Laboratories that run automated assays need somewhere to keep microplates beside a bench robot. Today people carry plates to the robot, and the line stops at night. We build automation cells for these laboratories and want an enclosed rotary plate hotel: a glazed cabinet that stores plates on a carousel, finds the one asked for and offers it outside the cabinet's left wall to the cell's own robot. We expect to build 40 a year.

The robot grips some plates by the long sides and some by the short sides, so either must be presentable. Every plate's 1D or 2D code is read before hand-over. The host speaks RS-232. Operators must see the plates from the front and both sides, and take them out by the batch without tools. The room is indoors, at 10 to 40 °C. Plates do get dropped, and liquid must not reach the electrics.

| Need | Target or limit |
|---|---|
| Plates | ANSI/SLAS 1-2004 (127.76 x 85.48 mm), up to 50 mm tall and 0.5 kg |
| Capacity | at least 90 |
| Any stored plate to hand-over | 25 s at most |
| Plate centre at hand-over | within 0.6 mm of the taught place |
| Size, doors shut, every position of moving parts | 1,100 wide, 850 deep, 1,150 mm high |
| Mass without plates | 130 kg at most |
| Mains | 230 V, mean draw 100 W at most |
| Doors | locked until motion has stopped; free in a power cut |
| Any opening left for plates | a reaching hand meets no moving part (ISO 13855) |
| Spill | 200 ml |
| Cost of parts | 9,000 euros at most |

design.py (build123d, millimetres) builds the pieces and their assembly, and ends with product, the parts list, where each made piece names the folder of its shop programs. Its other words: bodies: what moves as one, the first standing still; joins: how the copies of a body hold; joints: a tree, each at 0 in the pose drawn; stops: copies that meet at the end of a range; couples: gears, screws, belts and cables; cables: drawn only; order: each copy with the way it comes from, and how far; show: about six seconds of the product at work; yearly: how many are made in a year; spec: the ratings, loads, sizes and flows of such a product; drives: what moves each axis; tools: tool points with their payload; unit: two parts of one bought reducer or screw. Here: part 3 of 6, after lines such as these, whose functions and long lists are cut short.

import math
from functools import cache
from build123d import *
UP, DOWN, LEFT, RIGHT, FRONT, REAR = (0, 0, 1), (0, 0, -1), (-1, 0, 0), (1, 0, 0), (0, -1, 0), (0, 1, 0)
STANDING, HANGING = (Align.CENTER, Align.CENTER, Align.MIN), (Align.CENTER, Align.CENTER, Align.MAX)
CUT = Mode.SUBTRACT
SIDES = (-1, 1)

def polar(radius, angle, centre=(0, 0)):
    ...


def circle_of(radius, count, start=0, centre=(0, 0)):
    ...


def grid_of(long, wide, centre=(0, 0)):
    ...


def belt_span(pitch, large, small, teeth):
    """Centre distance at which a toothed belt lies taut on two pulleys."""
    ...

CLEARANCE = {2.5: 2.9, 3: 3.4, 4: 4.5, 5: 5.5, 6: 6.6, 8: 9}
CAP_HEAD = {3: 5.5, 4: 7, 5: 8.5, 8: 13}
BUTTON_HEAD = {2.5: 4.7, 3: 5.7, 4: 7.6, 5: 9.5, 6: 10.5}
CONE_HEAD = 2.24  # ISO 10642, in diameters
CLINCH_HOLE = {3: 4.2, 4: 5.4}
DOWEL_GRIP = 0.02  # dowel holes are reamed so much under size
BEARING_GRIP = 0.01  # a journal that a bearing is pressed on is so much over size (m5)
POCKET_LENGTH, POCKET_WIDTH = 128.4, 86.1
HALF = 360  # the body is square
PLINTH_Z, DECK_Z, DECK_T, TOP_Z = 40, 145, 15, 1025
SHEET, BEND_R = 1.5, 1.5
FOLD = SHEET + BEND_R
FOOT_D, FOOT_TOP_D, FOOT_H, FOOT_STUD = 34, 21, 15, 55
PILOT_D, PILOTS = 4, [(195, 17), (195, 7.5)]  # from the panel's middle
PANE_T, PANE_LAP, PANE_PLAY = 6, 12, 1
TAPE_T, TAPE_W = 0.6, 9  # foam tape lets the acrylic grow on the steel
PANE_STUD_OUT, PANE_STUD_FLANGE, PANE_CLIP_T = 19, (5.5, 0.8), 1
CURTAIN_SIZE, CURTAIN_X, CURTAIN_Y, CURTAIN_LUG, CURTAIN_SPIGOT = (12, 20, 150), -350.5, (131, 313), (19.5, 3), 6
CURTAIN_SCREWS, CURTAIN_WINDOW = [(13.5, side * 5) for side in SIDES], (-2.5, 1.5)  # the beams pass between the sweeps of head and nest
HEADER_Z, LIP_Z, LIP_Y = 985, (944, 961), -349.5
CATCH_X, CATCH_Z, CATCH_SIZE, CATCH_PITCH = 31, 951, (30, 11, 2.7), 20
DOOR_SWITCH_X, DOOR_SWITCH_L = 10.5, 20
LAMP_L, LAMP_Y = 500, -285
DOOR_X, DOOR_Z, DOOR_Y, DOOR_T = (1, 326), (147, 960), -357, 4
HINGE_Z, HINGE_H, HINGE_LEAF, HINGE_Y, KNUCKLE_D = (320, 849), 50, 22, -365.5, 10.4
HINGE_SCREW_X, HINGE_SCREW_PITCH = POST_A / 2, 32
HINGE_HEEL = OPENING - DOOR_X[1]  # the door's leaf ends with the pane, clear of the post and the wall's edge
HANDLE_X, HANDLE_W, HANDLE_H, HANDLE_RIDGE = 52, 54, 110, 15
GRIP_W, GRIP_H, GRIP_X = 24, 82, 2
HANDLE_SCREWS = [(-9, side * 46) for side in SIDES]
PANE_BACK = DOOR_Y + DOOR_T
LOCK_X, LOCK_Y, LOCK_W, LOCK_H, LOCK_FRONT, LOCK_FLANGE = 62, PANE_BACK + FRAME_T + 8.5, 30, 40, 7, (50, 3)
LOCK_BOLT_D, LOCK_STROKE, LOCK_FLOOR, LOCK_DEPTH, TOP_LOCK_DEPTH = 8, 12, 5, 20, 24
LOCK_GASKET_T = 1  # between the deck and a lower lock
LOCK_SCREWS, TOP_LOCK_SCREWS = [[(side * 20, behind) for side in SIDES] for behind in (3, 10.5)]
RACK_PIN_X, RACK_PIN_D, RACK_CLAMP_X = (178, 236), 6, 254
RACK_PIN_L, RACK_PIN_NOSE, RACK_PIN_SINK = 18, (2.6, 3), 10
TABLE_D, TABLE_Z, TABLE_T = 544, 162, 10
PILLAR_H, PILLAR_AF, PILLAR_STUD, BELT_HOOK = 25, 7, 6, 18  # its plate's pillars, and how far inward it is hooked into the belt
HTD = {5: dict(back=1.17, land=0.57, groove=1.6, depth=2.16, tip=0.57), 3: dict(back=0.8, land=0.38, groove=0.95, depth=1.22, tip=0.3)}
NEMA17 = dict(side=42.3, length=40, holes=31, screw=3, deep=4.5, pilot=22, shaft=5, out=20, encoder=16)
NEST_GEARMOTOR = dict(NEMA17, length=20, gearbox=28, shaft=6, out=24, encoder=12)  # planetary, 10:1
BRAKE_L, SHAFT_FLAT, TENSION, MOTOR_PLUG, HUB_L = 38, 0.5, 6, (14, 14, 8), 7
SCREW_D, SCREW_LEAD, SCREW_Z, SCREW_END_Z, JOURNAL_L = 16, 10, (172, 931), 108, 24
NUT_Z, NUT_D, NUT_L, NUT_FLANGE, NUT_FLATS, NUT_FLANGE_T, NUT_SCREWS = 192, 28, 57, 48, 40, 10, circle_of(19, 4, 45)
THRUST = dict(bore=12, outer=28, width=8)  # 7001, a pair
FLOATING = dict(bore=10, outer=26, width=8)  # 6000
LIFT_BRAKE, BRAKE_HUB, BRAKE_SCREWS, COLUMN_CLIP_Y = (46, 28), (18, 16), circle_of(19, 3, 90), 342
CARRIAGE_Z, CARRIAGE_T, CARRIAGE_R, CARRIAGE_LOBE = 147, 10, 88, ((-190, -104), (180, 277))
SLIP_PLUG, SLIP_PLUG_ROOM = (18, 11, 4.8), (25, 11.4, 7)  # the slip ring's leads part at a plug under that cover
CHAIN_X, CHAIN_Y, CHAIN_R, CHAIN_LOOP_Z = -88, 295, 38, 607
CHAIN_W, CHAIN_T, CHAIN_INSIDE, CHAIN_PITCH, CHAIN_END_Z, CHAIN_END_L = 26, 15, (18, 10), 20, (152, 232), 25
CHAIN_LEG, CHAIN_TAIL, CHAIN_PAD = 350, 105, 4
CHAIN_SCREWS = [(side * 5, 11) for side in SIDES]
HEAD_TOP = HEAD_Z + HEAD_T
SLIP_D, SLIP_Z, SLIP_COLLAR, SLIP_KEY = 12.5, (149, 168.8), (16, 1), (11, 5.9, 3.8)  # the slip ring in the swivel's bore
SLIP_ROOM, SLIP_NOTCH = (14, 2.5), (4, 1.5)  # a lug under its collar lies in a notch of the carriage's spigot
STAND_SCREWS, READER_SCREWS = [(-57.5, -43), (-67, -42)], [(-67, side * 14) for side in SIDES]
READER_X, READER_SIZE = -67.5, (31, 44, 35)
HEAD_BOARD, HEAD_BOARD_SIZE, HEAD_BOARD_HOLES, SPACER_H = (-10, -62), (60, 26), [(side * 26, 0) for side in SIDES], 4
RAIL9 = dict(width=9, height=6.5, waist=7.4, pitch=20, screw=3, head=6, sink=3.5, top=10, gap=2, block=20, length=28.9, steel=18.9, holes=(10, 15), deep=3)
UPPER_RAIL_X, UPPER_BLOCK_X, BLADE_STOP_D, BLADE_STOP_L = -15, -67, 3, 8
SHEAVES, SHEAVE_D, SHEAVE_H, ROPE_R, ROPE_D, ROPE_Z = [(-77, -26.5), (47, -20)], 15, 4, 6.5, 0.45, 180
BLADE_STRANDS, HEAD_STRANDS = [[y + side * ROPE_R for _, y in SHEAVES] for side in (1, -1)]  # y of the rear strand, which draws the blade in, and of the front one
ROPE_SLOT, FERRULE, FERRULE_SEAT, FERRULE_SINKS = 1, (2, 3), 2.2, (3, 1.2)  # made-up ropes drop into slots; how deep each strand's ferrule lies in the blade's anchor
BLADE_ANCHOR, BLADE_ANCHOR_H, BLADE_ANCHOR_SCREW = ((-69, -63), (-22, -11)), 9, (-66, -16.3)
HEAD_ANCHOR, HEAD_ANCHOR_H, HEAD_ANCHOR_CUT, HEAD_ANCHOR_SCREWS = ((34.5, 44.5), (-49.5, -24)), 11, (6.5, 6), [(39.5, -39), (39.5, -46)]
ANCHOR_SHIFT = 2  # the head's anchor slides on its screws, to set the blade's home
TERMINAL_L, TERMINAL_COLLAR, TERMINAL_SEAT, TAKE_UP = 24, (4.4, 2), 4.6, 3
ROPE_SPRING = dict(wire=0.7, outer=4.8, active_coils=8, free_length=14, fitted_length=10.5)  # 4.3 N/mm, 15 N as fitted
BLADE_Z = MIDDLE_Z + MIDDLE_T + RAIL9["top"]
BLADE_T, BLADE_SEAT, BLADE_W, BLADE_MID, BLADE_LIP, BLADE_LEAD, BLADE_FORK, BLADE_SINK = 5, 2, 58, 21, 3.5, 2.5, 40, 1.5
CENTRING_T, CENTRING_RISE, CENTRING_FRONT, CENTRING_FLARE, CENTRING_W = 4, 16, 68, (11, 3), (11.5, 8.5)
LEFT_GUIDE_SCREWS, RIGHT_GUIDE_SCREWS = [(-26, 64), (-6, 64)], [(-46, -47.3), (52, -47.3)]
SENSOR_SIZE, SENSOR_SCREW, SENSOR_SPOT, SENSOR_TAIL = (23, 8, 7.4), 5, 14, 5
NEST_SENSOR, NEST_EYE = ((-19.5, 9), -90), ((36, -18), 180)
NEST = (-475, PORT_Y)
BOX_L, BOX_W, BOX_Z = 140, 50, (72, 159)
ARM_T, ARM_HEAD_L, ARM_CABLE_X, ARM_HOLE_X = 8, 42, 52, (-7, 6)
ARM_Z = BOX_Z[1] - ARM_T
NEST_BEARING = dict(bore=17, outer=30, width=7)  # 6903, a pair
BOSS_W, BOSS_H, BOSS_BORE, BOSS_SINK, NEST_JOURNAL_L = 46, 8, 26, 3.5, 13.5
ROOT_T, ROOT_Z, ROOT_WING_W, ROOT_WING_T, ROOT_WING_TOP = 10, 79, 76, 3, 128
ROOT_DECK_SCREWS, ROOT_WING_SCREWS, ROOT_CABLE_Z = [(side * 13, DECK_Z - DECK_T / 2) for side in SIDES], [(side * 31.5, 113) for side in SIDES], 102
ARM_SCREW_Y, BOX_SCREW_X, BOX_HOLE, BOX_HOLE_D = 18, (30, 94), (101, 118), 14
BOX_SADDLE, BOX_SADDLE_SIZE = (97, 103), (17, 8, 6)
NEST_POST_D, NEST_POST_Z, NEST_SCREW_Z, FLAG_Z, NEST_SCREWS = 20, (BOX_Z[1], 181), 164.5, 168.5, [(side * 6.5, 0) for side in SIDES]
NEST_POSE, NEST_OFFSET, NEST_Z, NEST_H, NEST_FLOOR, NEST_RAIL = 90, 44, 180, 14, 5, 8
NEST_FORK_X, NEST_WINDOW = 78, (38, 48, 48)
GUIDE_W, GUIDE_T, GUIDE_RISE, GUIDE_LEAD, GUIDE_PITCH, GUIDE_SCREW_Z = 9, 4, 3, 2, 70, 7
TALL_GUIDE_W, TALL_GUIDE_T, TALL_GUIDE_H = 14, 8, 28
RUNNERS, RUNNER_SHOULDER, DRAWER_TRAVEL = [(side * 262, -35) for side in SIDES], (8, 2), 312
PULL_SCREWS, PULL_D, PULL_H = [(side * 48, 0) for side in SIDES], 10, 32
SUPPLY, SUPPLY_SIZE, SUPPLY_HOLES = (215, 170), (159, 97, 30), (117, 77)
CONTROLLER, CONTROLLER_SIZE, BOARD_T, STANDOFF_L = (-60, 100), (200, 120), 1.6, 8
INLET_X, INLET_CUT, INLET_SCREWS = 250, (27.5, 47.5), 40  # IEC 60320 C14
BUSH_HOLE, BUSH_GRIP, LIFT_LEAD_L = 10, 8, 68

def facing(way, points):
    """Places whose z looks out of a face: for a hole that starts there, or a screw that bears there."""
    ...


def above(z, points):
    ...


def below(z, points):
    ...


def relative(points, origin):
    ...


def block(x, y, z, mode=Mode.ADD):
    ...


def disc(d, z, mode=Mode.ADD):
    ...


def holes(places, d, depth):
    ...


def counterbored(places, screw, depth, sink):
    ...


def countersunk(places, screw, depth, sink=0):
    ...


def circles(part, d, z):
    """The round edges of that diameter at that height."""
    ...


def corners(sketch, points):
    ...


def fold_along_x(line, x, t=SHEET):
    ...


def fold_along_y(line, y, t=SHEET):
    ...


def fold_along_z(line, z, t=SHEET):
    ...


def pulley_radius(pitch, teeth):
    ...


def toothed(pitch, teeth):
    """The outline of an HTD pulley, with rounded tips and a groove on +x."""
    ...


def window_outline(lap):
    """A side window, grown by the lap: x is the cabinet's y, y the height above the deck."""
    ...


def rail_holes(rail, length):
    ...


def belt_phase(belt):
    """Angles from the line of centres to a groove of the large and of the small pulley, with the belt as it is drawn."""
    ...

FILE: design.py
def make_head_anchor():
    """Holds the front strand's ferrule, and guides the rear strand's sprung terminal; z = 0 lies on the head"""
    (rear, front), (right, left), rope = *HEAD_ANCHOR, ROPE_Z - HEAD_TOP
    sprung, fixed = [facing(LEFT, [(rear, y, rope)]) for y in HEAD_STRANDS]
    with BuildPart() as anchor:
        with BuildSketch():
            Polygon((rear, right), (front, right), (front, left - HEAD_ANCHOR_CUT[1]), (front - HEAD_ANCHOR_CUT[0], left), (rear, left), align=None)
            with Locations(*HEAD_ANCHOR_SCREWS):
                SlotCenterToCenter(ANCHOR_SHIFT, CLEARANCE[3], mode=CUT)
        extrude(amount=HEAD_ANCHOR_H)
        block((rear, front), [HEAD_STRANDS[1] + side * ROPE_SLOT / 2 for side in SIDES], (rope - ROPE_SLOT / 2, HEAD_ANCHOR_H), CUT)
        holes(fixed, FERRULE_SEAT, FERRULE[1])
        holes(sprung, 3.2, front - rear)
        holes(sprung, TERMINAL_SEAT, TERMINAL_COLLAR[1] + TAKE_UP)
    return anchor.part


def make_blade_anchor():
    """Hangs under the blade's root, and holds a ferrule of each strand in a seat; z = 0 is its underside"""
    ends, rope = BLADE_ANCHOR[0], ROPE_Z - BLADE_Z + BLADE_ANCHOR_H
    with BuildPart() as anchor:
        block(*BLADE_ANCHOR, (0, BLADE_ANCHOR_H))
        holes(below(0, [BLADE_ANCHOR_SCREW]), 3, BLADE_ANCHOR_H)
        for way, x, y, sink in zip((RIGHT, LEFT), ends[::-1], BLADE_STRANDS, FERRULE_SINKS):
            block(ends, (y - ROPE_SLOT / 2, y + ROPE_SLOT / 2), (0, rope + ROPE_SLOT / 2), CUT)
            holes(facing(way, [(x, y, rope)]), FERRULE_SEAT, sink)
    return anchor.part


def centring_edge(side):
    """A guide's edge on the plate's skirt (SLAS width), flared at the front."""
    edge, (long, wide) = POCKET_WIDTH / 2, CENTRING_FLARE
    return [(CENTRING_FRONT - long, side * edge), (CENTRING_FRONT, side * (edge + wide))]


def make_left_guide():
    """Reaches over the middle slide's wing, and passes the pinion"""
    edge, back, (rear, seat), (front, _) = POCKET_WIDTH / 2, POCKET_WIDTH / 2 + CENTRING_W[0], *LEFT_GUIDE_SCREWS
    with BuildPart() as guide:
        with BuildSketch() as outline:
            Polygon((rear - 6, edge), *centring_edge(1), (CENTRING_FRONT, back), (front + 6, back), (front + 6, seat + 5), (rear - 6, seat + 5), align=None)
            fillet(outline.vertices(), 2)
            with Locations(*LEFT_GUIDE_SCREWS):
                Circle(CLEARANCE[3] / 2, mode=CUT)
        extrude(amount=CENTRING_T)
    return guide.part


def make_right_guide():
    """Passes the head board"""
    edge, back, rear = -POCKET_WIDTH / 2, -POCKET_WIDTH / 2 - CENTRING_W[1], RIGHT_GUIDE_SCREWS[0][0] - 4.5
    with BuildPart() as guide:
        with BuildSketch() as outline:
            Polygon((rear, back), (CENTRING_FRONT, back), *centring_edge(-1)[::-1], (rear, edge), align=None)
            fillet(outline.vertices(), 2)
            with Locations(*RIGHT_GUIDE_SCREWS):
                Circle(CLEARANCE[3] / 2, mode=CUT)
        extrude(amount=CENTRING_T)
    return guide.part


def make_blade():
    """The plate lies between the root and two lips, which lead it in; the fork passes the rack's back; z = 0 lies on the upper block"""
    heel, toe, half = BLADE_MID - POCKET_LENGTH / 2, BLADE_MID + POCKET_LENGTH / 2, BLADE_W / 2
    rear, tip, left, right = UPPER_BLOCK_X - 12, toe + BLADE_LIP, 13, BLADE_ANCHOR[1][0]
    with BuildPart() as blade:
        with BuildSketch() as outline:
            necks = [(heel - 14, right), (toe - 18, -BLADE_FORK / 2), (toe - 18, BLADE_FORK / 2), (heel - 14, left)]
            Polygon((rear, right), necks[0], (heel - 5, -half), (tip, -half), (tip, -BLADE_FORK / 2), *necks[1:3], (tip, BLADE_FORK / 2), (tip, half), (heel - 5, half), necks[3], (rear, left), align=None)
            fillet(corners(outline, necks), 6)
        extrude(amount=BLADE_T)
        block((heel, toe), (-half, half), (BLADE_SEAT, BLADE_T), CUT)
        chamfer([edge for edge in blade.edges().group_by(Axis.Z)[-1] if min(abs(edge.center().X - x) for x in (heel, toe)) < 0.01], BLADE_LEAD)
        countersunk(above(BLADE_T, grid_of(*RAIL9["holes"], (UPPER_BLOCK_X, 0))), 3, BLADE_T, BLADE_SINK)
        countersunk(above(BLADE_T, [BLADE_ANCHOR_SCREW]), 3, BLADE_T)
    return blade.part


def make_head_board():
    """Feeds the reader, and joins it and the two sensors to one cable"""
    with BuildPart() as board:
        with BuildSketch():
            Rectangle(*HEAD_BOARD_SIZE)
            with Locations(*HEAD_BOARD_HOLES):
                Circle(3.2 / 2, mode=CUT)
        extrude(amount=BOARD_T)
    return board.part


# ======================================================================== Nest station

BOX_X = (-HALF - BOX_L - NEST[0], -HALF - NEST[0])
BOX_INSIDE = BOX_W / 2 - SHEET
ARM_SCREWS = [(BOX_X[1] - ROOT_T / 2, side * ARM_SCREW_Y) for side in SIDES]
NEST_ENDS = [NEST_OFFSET + side * POCKET_LENGTH / 2 for side in SIDES]
# Each guide: where its back lies on the nest, and the way that it looks outward. The first is the tall one.
GUIDES = [((NEST_OFFSET + along * GUIDE_PITCH / 2, side * POCKET_WIDTH / 2), side * 90) for along in (1, -1) for side in SIDES]
GUIDES += [((x, side * (POCKET_WIDTH - NEST_RAIL) / 2), way) for x, way in zip(NEST_ENDS, (180, 0)) for side in SIDES]


def make_nest_root():
    """On the deck's edge and the skirt; x across the box, y up from its lower edge, z = 0 on the wall."""
    top, wing = ARM_Z - ROOT_Z, ROOT_WING_TOP - ROOT_Z
    with BuildPart() as root:
        with BuildSketch():
            RectangleRounded(ROOT_WING_W, wing, 2, align=(Align.CENTER, Align.MIN))
        extrude(amount=ROOT_WING_T)
        block((-BOX_INSIDE, BOX_INSIDE), (0, top), (0, ROOT_T))
        holes(above(ROOT_T, [(y, z - ROOT_Z) for y, z in ROOT_DECK_SCREWS]), CLEARANCE[5], ROOT_T)
        holes(above(ROOT_WING_T, [(y, z - ROOT_Z) for y, z in ROOT_WING_SCREWS]), CLEARANCE[5], ROOT_WING_T)
        holes(above(ROOT_T, [(0, ROOT_CABLE_Z - ROOT_Z)]), 24, ROOT_T)
        holes(facing(REAR, [(y, top, ROOT_T / 2) for _, y in ARM_SCREWS]), 4, 10.5)
    return root.part


def make_nest_arm():
    """The top of the box; a boss under its outer end holds the post's bearings and the motor; z = 0 is its underside."""
    tip, neck = BOX_X[0] + SHEET + 0.3, BOX_X[0] + ARM_HEAD_L
    with BuildPart() as arm:
        with BuildSketch():
            Polygon((tip, -BOX_W / 2), (neck - 4, -BOX_W / 2), (neck - 0.5, -BOX_INSIDE), (BOX_X[1] - 0.5, -BOX_INSIDE), (BOX_X[1] - 0.5, BOX_INSIDE), (tip, BOX_INSIDE), align=None)
        extrude(amount=ARM_T)
        with BuildSketch():
            RectangleRounded(BOSS_W, BOSS_W, 4)
        extrude(amount=-BOSS_H)
        disc(BOSS_BORE, (-BOSS_H, ARM_T), CUT)
        disc(NEST_BEARING["outer"] + 0.02, (ARM_T - 2 * NEST_BEARING["width"], ARM_T), CUT)
        chamfer(circles(arm, NEST_BEARING["outer"] + 0.02, ARM_T), 0.4)
        counterbored(above(ARM_T, grid_of(NEMA17["holes"], NEMA17["holes"])), 3, ARM_T + BOSS_H, BOSS_SINK)
        countersunk(above(ARM_T, ARM_SCREWS), 4, ARM_T)
        holes(above(ARM_T, [NEST_SENSOR[0], NEST_EYE[0]]), 3, ARM_T)
        holes(above(ARM_T, [(ARM_CABLE_X, 0)]), BUSH_HOLE, ARM_T)
        holes(facing(FRONT, [(x, -BOX_W / 2, ARM_T / 2) for x in ARM_HOLE_X]), 2.5, 4)
        for side in SIDES:
            holes(facing((0, side, 0), [(x, side * BOX_INSIDE, ARM_T / 2) for x in BOX_SCREW_X]), 3, 6.5)
    return arm.part


def box_screw_places(side):
    return facing((0, side, 0), [(x, side * BOX_W / 2, ARM_T / 2) for x in BOX_SCREW_X])


def make_nest_cover():
    """Front, end and bottom of the box; z = 0 is the arm's underside."""
    mid, low, wall = SHEET / 2, BOX_Z[0] - ARM_Z, BOX_X[1] - 0.3
    front = -BOX_W / 2
    with BuildPart() as cover:
        fold_along_z([(wall, front + mid), (BOX_X[0] + mid, front + mid), (BOX_X[0] + mid, BOX_INSIDE - 0.2)], (low + FOLD, ARM_T))
        fold_along_x([(front + mid, -2), (front + mid, low + mid), (BOX_INSIDE - 0.2, low + mid)], (BOX_X[0] + FOLD, wall))
        block((BOX_X[0], BOX_X[0] + ARM_HEAD_L), (front, front + FOLD), (-1.5, ARM_T), CUT)
        block((wall - ROOT_WING_T, wall), (front, front + SHEET), (ROOT_Z - ARM_Z - 0.5, ROOT_WING_TOP - ARM_Z + 0.5), CUT)
        holes(facing(FRONT, [(BOX_HOLE[0], front, BOX_HOLE[1] - ARM_Z)]), BOX_HOLE_D, SHEET)
        holes(facing(FRONT, [(BOX_SADDLE[0], front, BOX_SADDLE[1] - ARM_Z)]), CLINCH_HOLE[3], SHEET)
        holes(box_screw_places(-1), CLEARANCE[3], SHEET)
    return cover.part

def make_nest_lid():
    """The back of the box; y = 0 is the arm's underside"""
    wall = BOX_X[1] - 0.3
    with BuildPart() as lid:
        block((BOX_X[0], wall), (BOX_Z[0] - ARM_Z, ARM_T), (0, SHEET))
        block((wall - ROOT_WING_T, wall), (ROOT_Z - ARM_Z - 0.5, ROOT_WING_TOP - ARM_Z + 0.5), (0, SHEET), CUT)
        holes(below(0, [(x, ARM_T / 2) for x in BOX_SCREW_X]), CLEARANCE[3], SHEET)
    return lid.part


def make_nest_post():
    """Stands in two bearings, on the gearbox's shaft, with the set screw toward -x and the flag pin toward +y; z = 0 is its shoulder."""
    foot, length = NEST_POST_Z[0], NEST_POST_Z[1] - NEST_POST_Z[0]
    with BuildPart() as post:
        Cylinder(NEST_POST_D / 2, length, align=STANDING)
        disc(NEST_BEARING["bore"] + BEARING_GRIP, (-NEST_JOURNAL_L, 0))
        chamfer(circles(post, NEST_POST_D, length) + circles(post, NEST_BEARING["bore"] + BEARING_GRIP, -NEST_JOURNAL_L), 0.4)
        disc(NEST_GEARMOTOR["shaft"] + 0.02, (-NEST_JOURNAL_L, length), CUT)
        holes(above(length, NEST_SCREWS), 3, 6)
        holes(facing(LEFT, [(-NEST_POST_D / 2, 0, NEST_SCREW_Z - foot)]), 4, NEST_POST_D / 2)
        holes(facing(REAR, [(0, NEST_POST_D / 2, FLAG_Z - foot)]), 3 - DOWEL_GRIP, NEST_POST_D / 2)
    return post.part


def make_nest_tray():
    """A channel whose rails carry the plate's skirt (SLAS footprint); the blade comes in from +x."""
    inside = POCKET_WIDTH - 2 * NEST_RAIL
    with BuildPart() as tray:
        with BuildSketch():
            with Locations((NEST_OFFSET, 0)):
                Rectangle(POCKET_LENGTH, POCKET_WIDTH)
            with Locations((NEST_FORK_X, 0)):
                RectangleRounded(POCKET_LENGTH, inside, 8, align=(Align.MIN, Align.CENTER), mode=CUT)
            with Locations((NEST_WINDOW[0], 0)):
                RectangleRounded(*NEST_WINDOW[1:], 8, mode=CUT)
        extrude(amount=NEST_H)
        block(NEST_ENDS, (-inside / 2, inside / 2), (NEST_FLOOR, NEST_H), CUT)
        disc(NEST_POST_D + 0.1, (0, NEST_POST_Z[1] - NEST_Z), CUT)
        countersunk(above(NEST_FLOOR, NEST_SCREWS), 3, NEST_FLOOR)
        for (x, y), way in GUIDES:
            holes(facing((*polar(1, way), 0), [(x, y, GUIDE_SCREW_Z)]), 3, 6)
    return tray.part


def guide_section(thickness, height):
    """Upright to 1 above the nest's rails, then sloping back as a lead-in."""
    land = min(thickness - GUIDE_LEAD, 3)
    return [(0, 0), (thickness, 0), (thickness, height), (thickness - land, height), (0, NEST_H + GUIDE_RISE - GUIDE_LEAD)]


def nest_guide(width, thickness, height):
    with BuildPart() as guide:
        with BuildSketch(Plane.XZ):
            Polygon(*guide_section(thickness, height), align=None)
        extrude(amount=width / 2, both=True)
        countersunk(facing(RIGHT, [(thickness, 0, GUIDE_SCREW_Z)]), 3, thickness)
    return guide.part


@cache
def make_nest_guide():
    return nest_guide(GUIDE_W, GUIDE_T, NEST_H + GUIDE_RISE)


def make_tall_guide():
    return nest_guide(TALL_GUIDE_W, TALL_GUIDE_T, TALL_GUIDE_H)


# ======================================================================== Standard parts

BUTTON, CAP, CONE, GRUB = "ISO7380", "ISO4762", "ISO10642", "ISO4026"
HEX_KEY = {CAP: {3: 2.5, 4: 3, 5: 4, 8: 6}, BUTTON: {2.5: 1.5, 3: 2, 4: 2.5, 5: 3, 6: 4}, CONE: {3: 2, 4: 2.5}, GRUB: {3: 1.5, 4: 2}}


def hexagon(across, z, mode=Mode.ADD):
    with BuildSketch(Plane.XY.offset(min(z))) as outline:
        RegularPolygon(across / 2, 6, major_radius=False)
    extrude(outline.sketch, amount=abs(z[1] - z[0]), mode=mode)


def turned(*outline, mode=Mode.ADD):
    """A ring or pin about z, from its radii and heights."""
    with BuildSketch(Plane.XZ) as section:
        Polygon(*outline, align=None)
    revolve(section.sketch, axis=Axis.Z, mode=mode)


@cache
def make_screw(standard, d, length):
    r, tip = d / 2, min(0.12 * d, 0.6)
    shank = [(0, -length), (r - tip, -length), (r, tip - length)]
    with BuildPart() as screw:
        if standard == CAP:
            top, rim = d, CAP_HEAD[d] / 2
            turned(*shank, (r, 0), (rim, 0), (rim, 0.9 * d), (rim - 0.1 * d, d), (0, d))
        elif standard == BUTTON:
            top, rim = 0.55 * d, BUTTON_HEAD[d] / 2
            with BuildSketch(Plane.XZ):
                with BuildLine():
                    Polyline((0.4 * d, top), (0, top), *shank, (r, 0), (rim, 0), (rim, 0.15 * top))
                    RadiusArc((rim, 0.15 * top), (0.4 * d, top), -0.8 * d)
                make_face()
            revolve(axis=Axis.Z)
        else:
            top, rim = 0, CONE_HEAD * r
            turned(*shank, *([(r, r - rim), (rim, 0)] if standard == CONE else [(r, 0)]), (0, 0))
        hexagon(HEX_KEY[standard][d], (top - (0.55 if standard == CAP else 0.35) * d, top), CUT)
    return screw.part


@cache
def make_tapping_screw():
    with BuildPart() as screw:
        turned((0, -9.5), (0.3, -9.5), (1.45, -7.2), (1.45, 0), (2.75, 0), (2.75, 1.4), (1.8, 2.4), (0, 2.4))
        block((-1.4, 1.4), (-0.35, 0.35), (1.2, 2.4), CUT)
        block((-0.35, 0.35), (-1.4, 1.4), (1.2, 2.4), CUT)
    return screw.part


@cache
def make_thumb_screw():
    """DIN 653, M5 x 16; the knurl isn't drawn"""
    with BuildPart() as screw:
        turned((0, -16), (1.9, -16), (2.5, -15.4), (2.5, 0), (9.6, 0), (10, 0.4), (10, 3.6), (9.6, 4), (0, 4))
    return screw.part


@cache
def make_jack_post():
    with BuildPart() as post:
        hexagon(5, (0, 5))
        turned((0, -6), (1.15, -6), (1.5, -5.65), (1.5, 0), (0, 0))
        disc(2.3, (1, 5), CUT)
    return post.part


@cache
def make_nut(d, across, height):
    with BuildPart() as nut:
        hexagon(across, (0, height))
        edge = 0.06 * across
        turned((d / 2, 0), (across / 2, 0), (across / 2 + 2 * edge, 1.5 * edge), (across / 2 + 2 * edge, height - 1.5 * edge), (across / 2, height), (d / 2, height), mode=Mode.INTERSECT)
    return nut.part


def make_nylon_nut():
    plain = make_nut(3, 5.5, 2.4)
    with BuildPart() as nut:
        add(plain)
        turned((1.5, 2.4), (2.6, 2.4), (2.2, 4), (1.5, 4))
    return nut.part


@cache
def make_sleeve(bore, outer, height):
    """A washer, spacer or standoff."""
    with BuildPart() as sleeve:
        disc(outer, (0, height))
        disc(bore, (0, height), CUT)
    return sleeve.part


@cache
def make_pin(d, length, edge):
    """A dowel or a stud."""
    with BuildPart() as pin:
        disc(d, (0, length))
        chamfer(pin.edges().filter_by(GeomType.CIRCLE), edge)
    return pin.part


@cache
def make_clinch_nut(d, across, height):
    """The sheet flows into the undercut of its shank, which is drawn at the size of the hole"""
    with BuildPart() as nut:
        turned((d / 2, -0.9), (CLINCH_HOLE[d] / 2, -0.9), (CLINCH_HOLE[d] / 2, 0), (across / 2, 0), (across / 2, height), (d / 2, height))
    return nut.part


@cache
def make_rack_pin(diamond):
    """Its nose is tapered; the rear one is relieved to a diamond, and locates only across the rack."""
    r, (tip, long) = RACK_PIN_D / 2, RACK_PIN_NOSE
    with BuildPart() as pin:
        turned((0, 0), (r - 0.6, 0), (r, 0.6), (r, RACK_PIN_L - long), (tip / 2, RACK_PIN_L), (0, RACK_PIN_L))
        if diamond:
            with BuildSketch(Plane.XY.offset(TABLE_T)):
                Circle(r + 1)
                Polygon((0.8 * r, 0), (0, 1.6 * r), (-0.8 * r, 0), (0, -1.6 * r), align=None, mode=CUT)
            extrude(amount=RACK_PIN_L, mode=CUT)
    return pin.part


@cache
def make_pillar():
    with BuildPart() as pillar:
        hexagon(PILLAR_AF, (0, PILLAR_H))
        turned((0, -PILLAR_STUD), (1.6, -PILLAR_STUD), (2, 0.4 - PILLAR_STUD), (2, 0), (0, 0))
        holes(above(PILLAR_H, [(0, 0)]), 4, 9)
    return pillar.part


@cache
def make_runner():
    """A low-head shoulder screw; z = 0 is the shoulder's end, where the thread begins."""
    r, long = RUNNER_SHOULDER[0] / 2, RUNNER_SHOULDER[1]
    with BuildPart() as runner:
        turned((0, -5), (1.6, -5), (2, -4.6), (2, 0), (r, 0), (r, long), (7, long), (7, long + 2), (6.5, long + 2.5), (0, long + 2.5))
        hexagon(3, (long, long + 2.5), CUT)
    return runner.part


@cache
def make_pane_clip():
    """z = 0 lies on the wall; its tongue reaches toward -x, over the pane."""
    mid, rise = PANE_CLIP_T / 2, PANE_T - SHEET
    with BuildPart() as clip:
        fold_along_y([(5, mid), (-5.5, mid), (-5.5, rise + mid), (-16, rise + mid)], (-6, 6), PANE_CLIP_T)
        holes(below(0, [(0, 0)]), PANE_STUD_FLANGE[0] + 0.2, PANE_CLIP_T)
    return clip.part


def make_weld_stud():
    with BuildPart() as stud:
        disc(4, (0, 6))
        disc(PANE_STUD_FLANGE[0], (0, PANE_STUD_FLANGE[1]))
    return stud.part


def make_circlip():
    with BuildPart() as clip:
        with BuildSketch():
            with Locations((0.4, 0)):
                Circle(6.2)
            with Locations((-6.4, 2), (-6.4, -2)):
                Circle(1.6)
                Circle(0.75, mode=CUT)
            Circle(4.8, mode=CUT)
            Rectangle(10, 0.8, align=(Align.MAX, Align.CENTER), mode=CUT)
        extrude(amount=1)
    return clip.part


@cache
def make_bearing_ring(bore, outer, width, inner):
    """One ring of a ball bearing; the outer one carries the seals."""
    part = (bore + 0.32 * (outer - bore)) / 2
    with BuildPart() as ring:
        if inner:
            turned((bore / 2, 0), (part, 0), (part, width), (bore / 2, width))
        else:
            land = outer / 2 - 0.16 * (outer - bore)
            turned((part + 0.05, 0.5), (land, 0.5), (land, 0), (outer / 2, 0), (outer / 2, width), (land, width), (land, width - 0.5), (part + 0.05, width - 0.5))
    return ring.part


def race(bearing, gap):
    """Where the rings of a crossed roller bearing meet."""
    r, half, roller = bearing["rollers"] / 2 + gap, bearing["width"] / 2, bearing["roller"] / 2
    return [(r, 0), (r, half - roller), (r + 0.7 * roller, half), (r, half + roller), (r, 2 * half)]


def make_inner_ring(bearing):
    with BuildPart() as ring:
        turned((bearing["bore"] / 2, 0), *race(bearing, -0.03), (bearing["bore"] / 2, bearing["width"]))
        holes(below(0, circle_of(bearing["inner_circle"] / 2, bearing["holes"])), bearing["screw"], bearing["width"])
    return ring.part


def make_outer_ring(bearing):
    with BuildPart() as ring:
        turned((bearing["outer"] / 2, 0), *race(bearing, 0.03), (bearing["outer"] / 2, bearing["width"]))
        places = below(0, circle_of(bearing["outer_circle"] / 2, bearing["holes"]))
        holes(places, CLEARANCE[bearing["screw"]], bearing["width"])
        holes(places, bearing["head"], bearing["sink"])
    return ring.part


def rail_section(rail, play):
    half, waist, high = rail["width"] / 2 + play, rail["waist"] / 2 + play, rail["height"]
    side = [(half, 0), (half, 0.4 * high - play), (waist, 0.55 * high), (waist, 0.65 * high), (half, 0.8 * high - play), (half, high + play)]
    with BuildSketch(Plane.YZ) as section:
        Polygon(*side, *[(-y, z) for y, z in side[::-1]], align=None)
    return section.sketch


def make_rail(rail, length):
    """Along x, with z = 0 on its seat."""
    with BuildPart() as bar:
        extrude(rail_section(rail, 0), amount=length / 2, both=True)
        places = above(rail["height"], [(x, 0) for x in rail_holes(rail, length)])
        holes(places, CLEARANCE[rail["screw"]], rail["height"])
        holes(places, rail["head"], rail["sink"])
    return bar.part


def make_rail_block(rail):
    long, steel, half = rail["length"] / 2, rail["steel"] / 2, rail["block"] / 2
    with BuildPart() as slider:
        block((-steel, steel), (-half, half), (rail["gap"], rail["top"]))
        block((-long, long), (0.3 - half, half - 0.3), (rail["gap"], rail["top"] - 0.5))
        extrude(rail_section(rail, 0.04), amount=long, both=True, mode=CUT)
        holes(above(rail["top"], grid_of(*rail["holes"])), rail["screw"], rail["deep"])
    return slider.part


def make_ball_screw():
    """Its ends are machined to order; z is the height above the bench; the track isn't drawn"""
    low, high, r = *SCREW_Z, SCREW_D / 2
    journal, end, seat, clip = low - JOURNAL_L, FLOATING["bore"] / 2, (FLOATING["bore"] + BEARING_GRIP) / 2, high + FLOATING["width"]
    with BuildPart() as screw:
        turned((0, SCREW_END_Z), (end - 0.5, SCREW_END_Z), (end, SCREW_END_Z + 0.5), (end, journal), (THRUST["bore"] / 2 - 0.5, journal), (THRUST["bore"] / 2, journal + 0.5), (THRUST["bore"] / 2, low), (r, low),
               (r, high - 1), (r - 1, high), (seat, high), (seat, clip), (4.8, clip), (4.8, clip + 1.1), (end, clip + 1.1), (end, clip + 19.5), (end - 0.5, clip + 20), (0, clip + 20))
        block((end - SHAFT_FLAT, end), (-end, end), (SCREW_END_Z, SCREW_END_Z + 18), CUT)
        block((end - SHAFT_FLAT, end), (-end, end), (clip + 4, clip + 20), CUT)  # for the brake's hub
    return screw.part


def make_lift_brake():
    """z = 0 lies on the column's cap; the lead leaves at its side."""
    across, high = LIFT_BRAKE
    with BuildPart() as brake:
        disc(across, (0, high))
        disc(BRAKE_HUB[0] + 2, (0, high), CUT)
        holes(above(high, BRAKE_SCREWS), CLEARANCE[3], high)
    return brake.part


def make_brake_hub():
    """Its set screw looks toward +x; the brake's disc, which slides on it, isn't drawn"""
    across, high = BRAKE_HUB
    with BuildPart() as hub:
        disc(across, (0, high))
        disc(FLOATING["bore"] + 0.02, (0, high), CUT)
        holes(facing(RIGHT, [(across / 2, 0, high / 2)]), 3, across / 2)
    return hub.part


def make_ball_nut():
    """z = 0 is the face of its flange that bears on the arm."""
    with BuildPart() as nut:
        with BuildSketch():
            Circle(NUT_FLANGE / 2)
            Rectangle(NUT_FLANGE, NUT_FLATS, mode=Mode.INTERSECT)
        extrude(amount=-NUT_FLANGE_T)
        disc(NUT_D, (0, NUT_L - NUT_FLANGE_T))
        chamfer(circles(nut, NUT_D, NUT_L - NUT_FLANGE_T), 0.5)
        disc(SCREW_D + 0.1, (-NUT_FLANGE_T, NUT_L), CUT)
        holes(above(0, NUT_SCREWS + circle_of(math.hypot(*NUT_SCREWS[0]), 2)), CLEARANCE[5], NUT_FLANGE_T)
    return nut.part


def make_lock_nut():
    with BuildPart() as nut:
        turned((6, 0), (10.5, 0), (10.5, 5), (8.3, 6), (6, 6))
        with PolarLocations(10.5, 4):
            Box(3, 3, 6, align=STANDING, mode=CUT)
    return nut.part


def motor_length(motor, brake=0):
    return motor.get("gearbox", 0) + motor["length"] + brake + motor["encoder"]


def make_motor(motor, brake=0):
    """Gearbox, case, brake, encoder and a plug whose lead leaves toward -y; z = 0 is the face, the shaft points up."""
    side, end, front = motor["side"], -motor_length(motor, brake), -motor.get("gearbox", 0)
    rear = front - motor["length"]
    with BuildPart() as case:
        if front:
            disc(side - 1, (front, 0))
        for top, tall, corner in ((0, 7, 0.07), (front, 7, 0.07), (front - 7, motor["length"] - 15, 0.14), (rear + 8, 8, 0.07), (end + motor["encoder"], motor["encoder"], 0.1)):
            with BuildSketch(Plane.XY.offset(top)) as outline:
                Rectangle(side, side)
                chamfer(outline.vertices(), corner * side)
            extrude(amount=-tall)
        if brake:
            disc(side - 1, (rear - brake, rear))
        with Locations((0, 0, end)):
            Box(*motor.get("plug", MOTOR_PLUG), align=HANGING)
        disc(motor["pilot"], (0, 1.6))
        disc(motor["shaft"] + 0.1, (-motor["length"] + 4, 1.6), CUT)
        screws = grid_of(motor["holes"], motor["holes"])
        if "flange" in motor:  # plain holes, with room for the heads in the corners behind
            holes(above(0, screws), 5.1, motor["flange"])
            holes(above(-motor["flange"], screws), 9.6, -end)
        else:
            holes(above(0, screws), motor["screw"], motor["deep"])
    return case.part


def make_motor_shaft(motor):
    """Its flat looks toward +x."""
    r, out = motor["shaft"] / 2, motor["out"]
    with BuildPart() as shaft:
        turned((0, 4.1 - motor["length"]), (r, 4.1 - motor["length"]), (r, out - 0.3), (r - 0.3, out), (0, out))
        block((r - SHAFT_FLAT, r), (-r, r), (3, out), CUT)
    return shaft.part


def hub_middle(belt):
    return -(belt["width"] / 2 + 2 + HUB_L / 2)


def make_pulley(belt, bore, screw):
    """The small, flanged pulley of a belt; z = 0 is the belt's middle, the hub lies below, its set screw toward +x."""
    half, r = belt["width"] / 2 + 1, pulley_radius(belt["pitch"], belt["small"])
    with BuildPart() as pulley:
        extrude(toothed(belt["pitch"], belt["small"]), amount=half, both=True)
        disc(2 * r + 3.6, (half, half + 1))
        disc(2 * r + 3.6, (-half - 1, -half))
        disc(bore + 3 * screw, (-half - 1 - HUB_L, -half - 1))
        disc(bore + 0.02, (-half - 1 - HUB_L, half + 1), CUT)
        holes(facing(RIGHT, [(r + 2, 0, hub_middle(belt))]), screw, r + 2)
    return pulley.part


def make_belt(belt):
    """Round the large pulley at the origin and the small one on +x."""
    pitch, form = belt["pitch"], HTD[belt["pitch"]]
    span = belt_span(*[belt[key] for key in ("pitch", "large", "small", "teeth")])
    large, small, start = belt["large"] * pitch / math.tau, belt["small"] * pitch / math.tau, belt_phase(belt)[0]
    straight, wrap = span * math.sin(math.radians(start)), 2 * math.radians(start) * small

    def along(way, out):
        """The point so far along the pitch line, and so far outside it."""
        if way < straight:
            return polar(way, start - 90, polar(large + out, start))
        if way < straight + wrap:
            return polar(small + out, start - math.degrees((way - straight) / small), (span, 0))
        if way < 2 * straight + wrap:
            return polar(way - straight - wrap, -start - 90, polar(small + out, -start, (span, 0)))
        return polar(large + out, -start - math.degrees((way - 2 * straight - wrap) / large))

    with BuildPart() as loop:
        with BuildSketch():
            for out, mode in ((form["back"], Mode.ADD), (-form["land"], CUT)):
                a, b, c, d = [along(way, out) for way in (0, straight, straight + wrap, 2 * straight + wrap)]
                with BuildLine():
                    Line(a, b)
                    ThreePointArc(b, (span + small + out, 0), c)
                    Line(c, d)
                    ThreePointArc(d, (-large - out, 0), a)
                make_face(mode=mode)
            with Locations(*[along(k * pitch, form["groove"] - form["land"] - form["depth"]) for k in range(belt["teeth"])]):
                Circle(form["groove"] - 0.08)
        extrude(amount=belt["width"] / 2, both=True)
    return loop.part


@cache
def make_sheave_hub():
    """Two fingers toward +x close the sheave's groove, and keep the rope in it."""
    inner, outer = SHEAVE_D / 2 + 0.2, SHEAVE_D / 2 + 1
    with BuildPart() as hub:
        turned((1.6, 0), (2.8, 0), (2.8, 2.5), (3.3, 3), (2.8, 3.5), (2.8, SHEAVE_H + 1), (1.6, SHEAVE_H + 1))
        for side in SIDES:
            with Locations(Rot(Z=side * 50)):
                block((2, outer), (-1.5, 1.5), (0, 0.8))
                block((inner, outer), (-1.5, 1.5), (0, SHEAVE_H + 0.8))
    return hub.part


@cache
def make_sheave():
    r, half = SHEAVE_D / 2, SHEAVE_H / 2
    with BuildPart() as sheave:
        turned((2.85, 0.2 - half), (r, 0.2 - half), (r, -1.2), (ROPE_R - ROPE_D / 2, -0.3), (ROPE_R - ROPE_D / 2, 0.3), (r, 1.2), (r, half - 0.2), (2.85, half - 0.2), (2.85, 0.5), (3.35, 0), (2.85, -0.5))
    return sheave.part


@cache
def make_ferrule():
    with BuildPart() as ferrule:
        disc(FERRULE[0], (0, FERRULE[1]))
        disc(ROPE_D + 0.05, (0, FERRULE[1]), CUT)
    return ferrule.part


def make_terminal():
    """A threaded stud that is swaged on the rope; the rope leaves its collar at z = 0; a slot holds it while its nut is set."""
    r, long = TERMINAL_COLLAR[0] / 2, TERMINAL_COLLAR[1]
    with BuildPart() as terminal:
        turned((0, 0), (r, 0), (r, long), (1.5, long), (1.5, TERMINAL_L + long - 0.3), (1.2, TERMINAL_L + long), (0, TERMINAL_L + long))
        block((-0.25, 0.25), (-r, r), (TERMINAL_L + long - 1, TERMINAL_L + long), CUT)
        disc(ROPE_D + 0.05, (0, TERMINAL_L / 2), CUT)
    return terminal.part


def make_rope_spring():
    """Keeps both strands taut"""
    with BuildPart() as spring:
        disc(ROPE_SPRING["outer"], (0, ROPE_SPRING["fitted_length"]))
        disc(ROPE_SPRING["outer"] - 2 * ROPE_SPRING["wire"], (0, ROPE_SPRING["fitted_length"]), CUT)
    return spring.part


def make_slip_stator():
    """z is the height above the bench; its collar lies on the carriage's spigot, and the head shuts it in."""
    top = CARRIAGE_Z + CARRIAGE_T
    with BuildPart() as stator:
        disc(SLIP_D, SLIP_Z)
        disc(SLIP_COLLAR[0], (top, top + SLIP_COLLAR[1]))
        block((0.05 - SLIP_NOTCH[0] / 2, SLIP_NOTCH[0] / 2 - 0.05), (0, 0.5 - SLIP_COLLAR[0] / 2), (top - SLIP_NOTCH[1] + 0.2, top))
        disc(5.05, (top, SLIP_Z[1]), CUT)
    return stator.part


def make_slip_rotor():
    """Its flat cap lies along x, in the head's channel."""
    with BuildPart() as rotor:
        disc(5, (CARRIAGE_Z + CARRIAGE_T + 0.05, SLIP_Z[1] + 0.05))
        with BuildSketch(Plane.XY.offset(SLIP_Z[1] + 0.05)):
            RectangleRounded(*SLIP_KEY[:2], 1)
        extrude(amount=SLIP_KEY[2])
    return rotor.part


def make_slip_plug():
    """Plug and socket, mated; the slip ring's half passes the carriage's bore."""
    with BuildPart() as plug:
        Box(*SLIP_PLUG, align=STANDING)
    return plug.part


def chain_stretch(runs, arch=False, inset=0):
    """Links of the energy chain: x across it, y from the middle of its loop, z above the bench. A run is a side, a foot and a top."""
    def band(thickness):
        with BuildSketch(Plane.YZ) as side:
            if arch:
                with Locations((0, CHAIN_LOOP_Z)):
                    Circle(CHAIN_R + thickness / 2)
                    Circle(CHAIN_R - thickness / 2, mode=CUT)
                    Rectangle(4 * CHAIN_R, 2 * CHAIN_R, align=(Align.CENTER, Align.MAX), mode=CUT)
            for way, foot, top in runs:
                with Locations((way * CHAIN_R, foot)):
                    Rectangle(thickness, top - foot, align=(Align.CENTER, Align.MIN))
        return side.sketch

    pivots = [CHAIN_LOOP_Z - CHAIN_PITCH * (k + 0.5) for k in range(CHAIN_LOOP_Z // CHAIN_PITCH)]
    links = [Location((way * CHAIN_R, z), 0) for way, foot, top in runs for z in pivots if max(foot + 5, CHAIN_END_Z[way > 0] + CHAIN_END_L) < z < top - 5]
    links += [Location(polar(CHAIN_R, angle, (0, CHAIN_LOOP_Z)), angle) for angle in range(15, 180, 30) if arch]
    half = CHAIN_W / 2 - inset
    with BuildPart() as chain:
        extrude(band(CHAIN_T - 2 * inset), amount=half, both=True)
        extrude(band(CHAIN_INSIDE[1] + 2 * inset), amount=CHAIN_INSIDE[0] / 2 + inset, both=True, mode=CUT)
        with BuildSketch(Plane.YZ):  # gaps between the crossbars
            with Locations(*links):
                Rectangle(CHAIN_T + 2, CHAIN_PITCH / 2 + 2 * inset)
        extrude(amount=CHAIN_INSIDE[0] / 2 - 2 + inset, both=True, mode=CUT)
        for way in SIDES:  # pivots
            with BuildSketch(Plane.YZ.offset(way * half)):
                with Locations(*links):
                    Circle(3 + inset)
            extrude(amount=-way, mode=CUT)
        if not arch:  # the end connector is open toward the screws' heads
            way, foot, _ = runs[0]
            back = way * CHAIN_R + CHAIN_T / 2
            block((-half, half), (back, back + CHAIN_PAD), (foot, foot + CHAIN_END_L))
            block((-CHAIN_INSIDE[0] / 2, CHAIN_INSIDE[0] / 2), (back - CHAIN_T, back), (foot, foot + CHAIN_END_L - 5), CUT)
            countersunk(facing(FRONT, [(x, back, foot + up) for x, up in CHAIN_SCREWS]), 3, CHAIN_PAD)
    return chain.part


def make_chain_fixed_end():
    return chain_stretch([(-1, CHAIN_END_Z[0], CHAIN_LOOP_Z)])


def make_chain_loop():
    """The loop rolls up at half the carriage's speed, and its legs run on into the two ends"""
    return chain_stretch([(-1, CHAIN_LOOP_Z - CHAIN_LEG, CHAIN_LOOP_Z), (1, CHAIN_END_Z[1] + CHAIN_TAIL, CHAIN_LOOP_Z)], True, 0.2)


def make_chain_moving_end():
    return chain_stretch([(1, CHAIN_END_Z[1], CHAIN_END_Z[1] + CHAIN_TAIL)])


@cache
def make_flat_sensor():
    """It points toward +x from its screw, whose head lies below the sensing face; the lead leaves at its back."""
    long, wide, high = SENSOR_SIZE
    with BuildPart() as sensor:
        block((-SENSOR_SCREW, long - SENSOR_SCREW), (-wide / 2, wide / 2), (0, high))
        chamfer(sensor.edges().filter_by(Axis.Z), 0.6)
        block((-SENSOR_SCREW, SENSOR_SCREW), (-wide / 2, wide / 2), (SENSOR_TAIL, high), CUT)
        holes(above(high, [(0, 0)]), 3.2, high)
        holes(above(high, [(SENSOR_SPOT, 0)]), 4, 0.1)
    return sensor.part


@cache
def make_barrel_sensor():
    with BuildPart() as sensor:
        turned((0, -45), (3, -45), (3, -40), (4, -40), (4, -0.5), (3.5, 0), (0, 0))
    return sensor.part


@cache
def make_door_switch():
    """With its plunger as the shut door presses it in, by 1.5 of its 2.5"""
    tip = LIP_Y - PANE_BACK
    with BuildPart() as switch:
        turned((0, -DOOR_SWITCH_L), (2.6, -DOOR_SWITCH_L), (3, 0.4 - DOOR_SWITCH_L), (3, 0), (4, 0), (4, 1), (1.75, 1), (1.75, tip - 0.5), (1, tip), (0, tip))
    return switch.part


def make_curtain(side):
    """One stick of the light curtain, with its window toward that side of y; its lead leaves by the spigot under it."""
    wide, deep, high = CURTAIN_SIZE
    with BuildPart() as stick:
        Box(*CURTAIN_SIZE, align=STANDING)
        block((0, CURTAIN_LUG[0]), (-deep / 2, deep / 2), (0, CURTAIN_LUG[1]))
        block(CURTAIN_WINDOW, (side * (deep / 2 - 0.5), side * deep / 2), (3, high - 5), CUT)
        disc(CURTAIN_SPIGOT, (-DECK_T - 1, 0))
        holes(below(0, CURTAIN_SCREWS), CLEARANCE[4], CURTAIN_LUG[1])
    return stick.part


def lock_case(deep, screws, bore):
    """z = 0 is the face that it hangs by, with the bolt on the axis; the lead leaves at the back."""
    across = (-LOCK_FRONT, deep - LOCK_FRONT)
    with BuildPart() as case:
        block((-LOCK_W / 2, LOCK_W / 2), across, (-LOCK_H, 0))
        block((-LOCK_FLANGE[0] / 2, LOCK_FLANGE[0] / 2), across, (-LOCK_FLANGE[1], 0))
        disc(LOCK_BOLT_D + 0.1, bore, CUT)
        holes(above(0, screws), CLEARANCE[4], LOCK_FLANGE[1])
    return case.part


def lock_bolt(foot, tip):
    r, lead = LOCK_BOLT_D / 2, math.copysign(1.5, tip - foot)
    with BuildPart() as bolt:
        turned((0, foot), (r, foot), (r, tip - lead), (r - abs(lead), tip), (0, tip))
    return bolt.part


@cache
def make_lock_case():
    return lock_case(LOCK_DEPTH, LOCK_SCREWS, (LOCK_FLOOR - LOCK_H, 0))


@cache
def make_lock_bolt():
    """Drawn in, with its tip just under the deck's top."""
    return lock_bolt(LOCK_FLOOR - LOCK_H, DECK_T + LOCK_GASKET_T - 0.5)


@cache
def make_top_lock_case():
    return lock_case(TOP_LOCK_DEPTH, TOP_LOCK_SCREWS, (-LOCK_H, -LOCK_FLOOR))


@cache
def make_top_lock_bolt():
    """Drawn in, with its tip just inside the case's underside."""
    return lock_bolt(-LOCK_FLOOR, 0.5 - LOCK_H)


@cache
def make_lock_gasket():
    """Seals a door bolt's hole to the lock under it; z = 0 lies on the deck's underside."""
    with BuildPart() as gasket:
        block((-LOCK_FLANGE[0] / 2, LOCK_FLANGE[0] / 2), (-LOCK_FRONT, LOCK_DEPTH - LOCK_FRONT), (-LOCK_GASKET_T, 0))
        holes(above(0, [(0, 0)]), LOCK_BOLT_D + 0.5, LOCK_GASKET_T)
        holes(above(0, LOCK_SCREWS), CLEARANCE[4], LOCK_GASKET_T)
    return gasket.part


def make_pull():
    """A bow handle; z = 0 lies on the drawer's face."""
    half, top = PULL_SCREWS[1][0], PULL_H - PULL_D / 2
    with BuildPart() as pull:
        with BuildLine(Plane.XZ) as bow:
            FilletPolyline((-half, 0), (-half, top), (half, top), (half, 0), radius=12)
        with BuildSketch():
            with Locations(PULL_SCREWS[0]):
                Circle(PULL_D / 2)
        sweep(path=bow.line)
        holes(below(0, PULL_SCREWS), 4, 10)
    return pull.part


def make_saddle():
    """Takes a cable tie under the nest box's hole; its screw stands on the origin."""
    long, wide, high = BOX_SADDLE_SIZE
    with BuildPart() as saddle:
        block((-4, long - 4), (-wide / 2, wide / 2), (0, 2))
        block((4, long - 4), (-wide / 2, wide / 2), (0, high))
        block((6, long - 6), (-wide / 2, wide / 2), (2, high - 2), CUT)
        holes(below(0, [(0, 0)]), CLEARANCE[3], 2)
    return saddle.part


def make_reader():
    """Its window looks toward +x."""
    with BuildPart() as reader:
        Box(*READER_SIZE, align=STANDING)
        fillet(reader.edges().filter_by(Axis.Z), 1.5)
        block((READER_SIZE[0] / 2 - 1, READER_SIZE[0] / 2), (-17, 17), (8, 28), CUT)
        holes(below(0, relative(READER_SCREWS, (READER_X, 0))), 3, 5)
    return reader.part


def hinge_leaf(side, thickness, knuckles, heel=0):
    """y along the pin, z toward the front; the leaf lies toward that side of x, with its heel so far from the pin."""
    with BuildPart() as leaf:
        with BuildSketch() as outline:
            with Locations((side * heel, 0)):
                Rectangle(HINGE_LEAF - 0.5 - heel, HINGE_H, align=(Align.MIN if side > 0 else Align.MAX, Align.CENTER))
            fillet(outline.vertices().group_by(Axis.X)[-1 if side > 0 else 0], 6)
        extrude(amount=-thickness)
        with Locations(Rot(X=90)):
            Cylinder(KNUCKLE_D / 2 + 0.2, HINGE_H, mode=CUT)
        for low, high in knuckles:
            with Locations(Location((0, (low + high) / 2, 0), (90, 0, 0))):
                Cylinder(KNUCKLE_D / 2, high - low)
            block((0, side * KNUCKLE_D), (low, high), (-KNUCKLE_D / 2, 0))
        with Locations(Rot(X=90)):
            Cylinder(2.5 if side > 0 else 2.55, HINGE_H, mode=Mode.ADD if side > 0 else CUT)
        holes(below(-thickness, [(side * HINGE_SCREW_X, end * HINGE_SCREW_PITCH / 2) for end in SIDES]), 4, thickness - 1)
    return leaf.part


@cache
def make_post_leaf():
    return hinge_leaf(1, -HALF - HINGE_Y, [(-HINGE_H / 2, -HINGE_H / 2 + 3), (HINGE_H / 2 - 3, HINGE_H / 2)])


@cache
def make_door_leaf():
    return hinge_leaf(-1, DOOR_Y - HINGE_Y, [(3.1 - HINGE_H / 2, HINGE_H / 2 - 3.1)], HINGE_HEEL)


@cache
def make_handle():
    """A tray let into the pane, with a hood for the fingers; z = 0 lies on the pane."""
    flange = 3
    with BuildPart() as handle:
        with BuildSketch(Plane.XY.offset(flange)):
            with Locations((-10, 0)):
                RectangleRounded(31, HANDLE_H - 4, 5)
        with BuildSketch(Plane.XY.offset(HANDLE_RIDGE)):
            with Locations((-3, 0)):
                RectangleRounded(8, GRIP_H + 2, 3)
        loft()
        with BuildSketch():
            RectangleRounded(HANDLE_W, HANDLE_H, 5)
        extrude(amount=flange)
        with BuildSketch():
            with Locations((GRIP_X, 0)):
                RectangleRounded(GRIP_W + 3, GRIP_H + 1, 6.5)
        extrude(amount=0.2 - DOOR_T)
        with BuildSketch(Plane.XY.offset(1.5 - DOOR_T)):
            with Locations((GRIP_X, 0)):
                RectangleRounded(GRIP_W, GRIP_H - 2, 5)
        extrude(amount=HANDLE_RIDGE - 1, mode=CUT)
        holes(below(0, HANDLE_SCREWS), 4, 6.5)
    return handle.part


@cache
def make_catch():
    with BuildPart() as catch:
        Box(*CATCH_SIZE, align=STANDING)
        countersunk(above(CATCH_SIZE[2], [(side * CATCH_PITCH / 2, 0) for side in SIDES]), 3, CATCH_SIZE[2])
    return catch.part


@cache
def make_pane_tape():
    """Laid round a side pane's edge"""
    outside, inside = window_outline(PANE_LAP - 1), window_outline(PANE_LAP - 1 - TAPE_W)
    with BuildPart() as tape:
        with BuildSketch():
            add(outside)
            add(inside, mode=CUT)
        extrude(amount=TAPE_T, dir=UP)
    return tape.part


@cache
def make_panel_tape():
    """Behind the status panel, above and below the light bar"""
    with BuildPart() as tape:
        Box(2 * (PILOTS[0][0] - PILOT_D), TAPE_W, TAPE_T, align=STANDING)
    return tape.part


def make_lamp():
    with BuildPart() as lamp:
        Box(LAMP_L, 12, 8, align=HANGING)
        fillet(lamp.edges().filter_by(Axis.X).group_by(Axis.Z)[0], 4)
    return lamp.part


@cache
def make_foot_pad():
    with BuildPart() as pad:
        turned((0, 0), (FOOT_D / 2, 0), (FOOT_D / 2, 2), (FOOT_TOP_D / 2, FOOT_H), (4, FOOT_H), (4, 5), (0, 5))
        fillet(circles(pad, FOOT_TOP_D, FOOT_H) + circles(pad, FOOT_D, 0), 1)
    return pad.part


SUPPLY_TERMINALS = [(SUPPLY_SIZE[0] / 2 - 8.5, 9.5 * k - 40.75, 19.5) for k in range(7)]  # L, N, PE, -V, -V, +V, +V
TERMINAL_STRIP, INLET_TABS = (-46.25, 21.75), [(-4, 14), (4, 14), (0, -11.5)]
INLET_BODY = (INLET_CUT[0] - 0.4, INLET_CUT[1] - 0.4, 2.3)

def make_supply():
    """The terminals lie toward +x."""
    long, wide, high = SUPPLY_SIZE
    with BuildPart() as supply:
        Box(long, wide, 1.5, align=STANDING)
        block((-long / 2, long / 2 - 17), (-wide / 2, wide / 2), (0, high))
        block((long / 2 - 17, long / 2 - 2), TERMINAL_STRIP, (0, 17))
        with Locations(*SUPPLY_TERMINALS):
            Cylinder(3.3, 2.5, align=HANGING)
        with Locations((-8.5, 0, high)):
            with GridLocations(12, 12, 11, 7):
                Cylinder(3.5, 1, align=HANGING, mode=CUT)
        holes(below(0, grid_of(*SUPPLY_HOLES)), 3, 4)
    return supply.part


def make_terminal_cover():
    """Clips over the supply's terminals; the wires go in under its edge."""
    rear, front = SUPPLY_SIZE[0] / 2 - 17, SUPPLY_SIZE[0] / 2 - 2
    with BuildPart() as cover:
        block((rear, front), (TERMINAL_STRIP[0] - 1, TERMINAL_STRIP[1] + 1), (10, 21.5))
        block((rear, front), TERMINAL_STRIP, (10, 20.5), CUT)
    return cover.part


@cache
def make_driver(size):
    """Supply and signals plug in at -y, motor and encoder at +y."""
    wide, long, high = size
    with BuildPart() as driver:
        Box(wide, long, 3, align=STANDING)
        block((-wide / 2, wide / 2), (9 - long / 2, long / 2 - 9), (0, high - 6))
        with Locations((0, 0, high)):
            with GridLocations(1, long - 32, 1, 2):
                Box(wide - 12, 9, 6, align=HANGING)
            with GridLocations(8, 1, int(wide // 8), 1):
                Box(1.5, long - 50, 6, align=HANGING)
        holes(above(3, [(0, side * (long / 2 - 4)) for side in SIDES]), CLEARANCE[3], 3)
    return driver.part


def make_inlet():
    """IEC 60320 C14, with fuse drawer and rocker; z = 0 lies on the drawer's face."""
    with BuildPart() as inlet:
        with BuildSketch():
            RectangleRounded(31, 51.5, 2)
            SlotCenterToCenter(INLET_SCREWS, 10)
        extrude(amount=3)
        with BuildSketch():
            RectangleRounded(*INLET_BODY)
        extrude(amount=-24)
        with BuildSketch(Plane.XY.offset(3)):
            Polygon((-12.3, -21.8), (12.3, -21.8), (12.3, -10.2), (7.3, -5.2), (-7.3, -5.2), (-12.3, -10.2), align=None)
        extrude(amount=-16.5, mode=CUT)
        with Locations((-7, -15.5, -13.5), (7, -15.5, -13.5), (0, -11.5, -13.5)):
            Box(2, 4, 15, align=STANDING)
        with Locations(*above(-24, INLET_TABS)):
            Box(0.8, 4.8, 8, align=HANGING)
        block((-11.5, 11.5), (-3.2, 3.8), (3, 3.5))
        block((-8.8, 8.8), (7.7, 20.3), (3, 5.5))
        countersunk(above(3, [(side * INLET_SCREWS / 2, 0) for side in SIDES]), 3, 3)
    return inlet.part
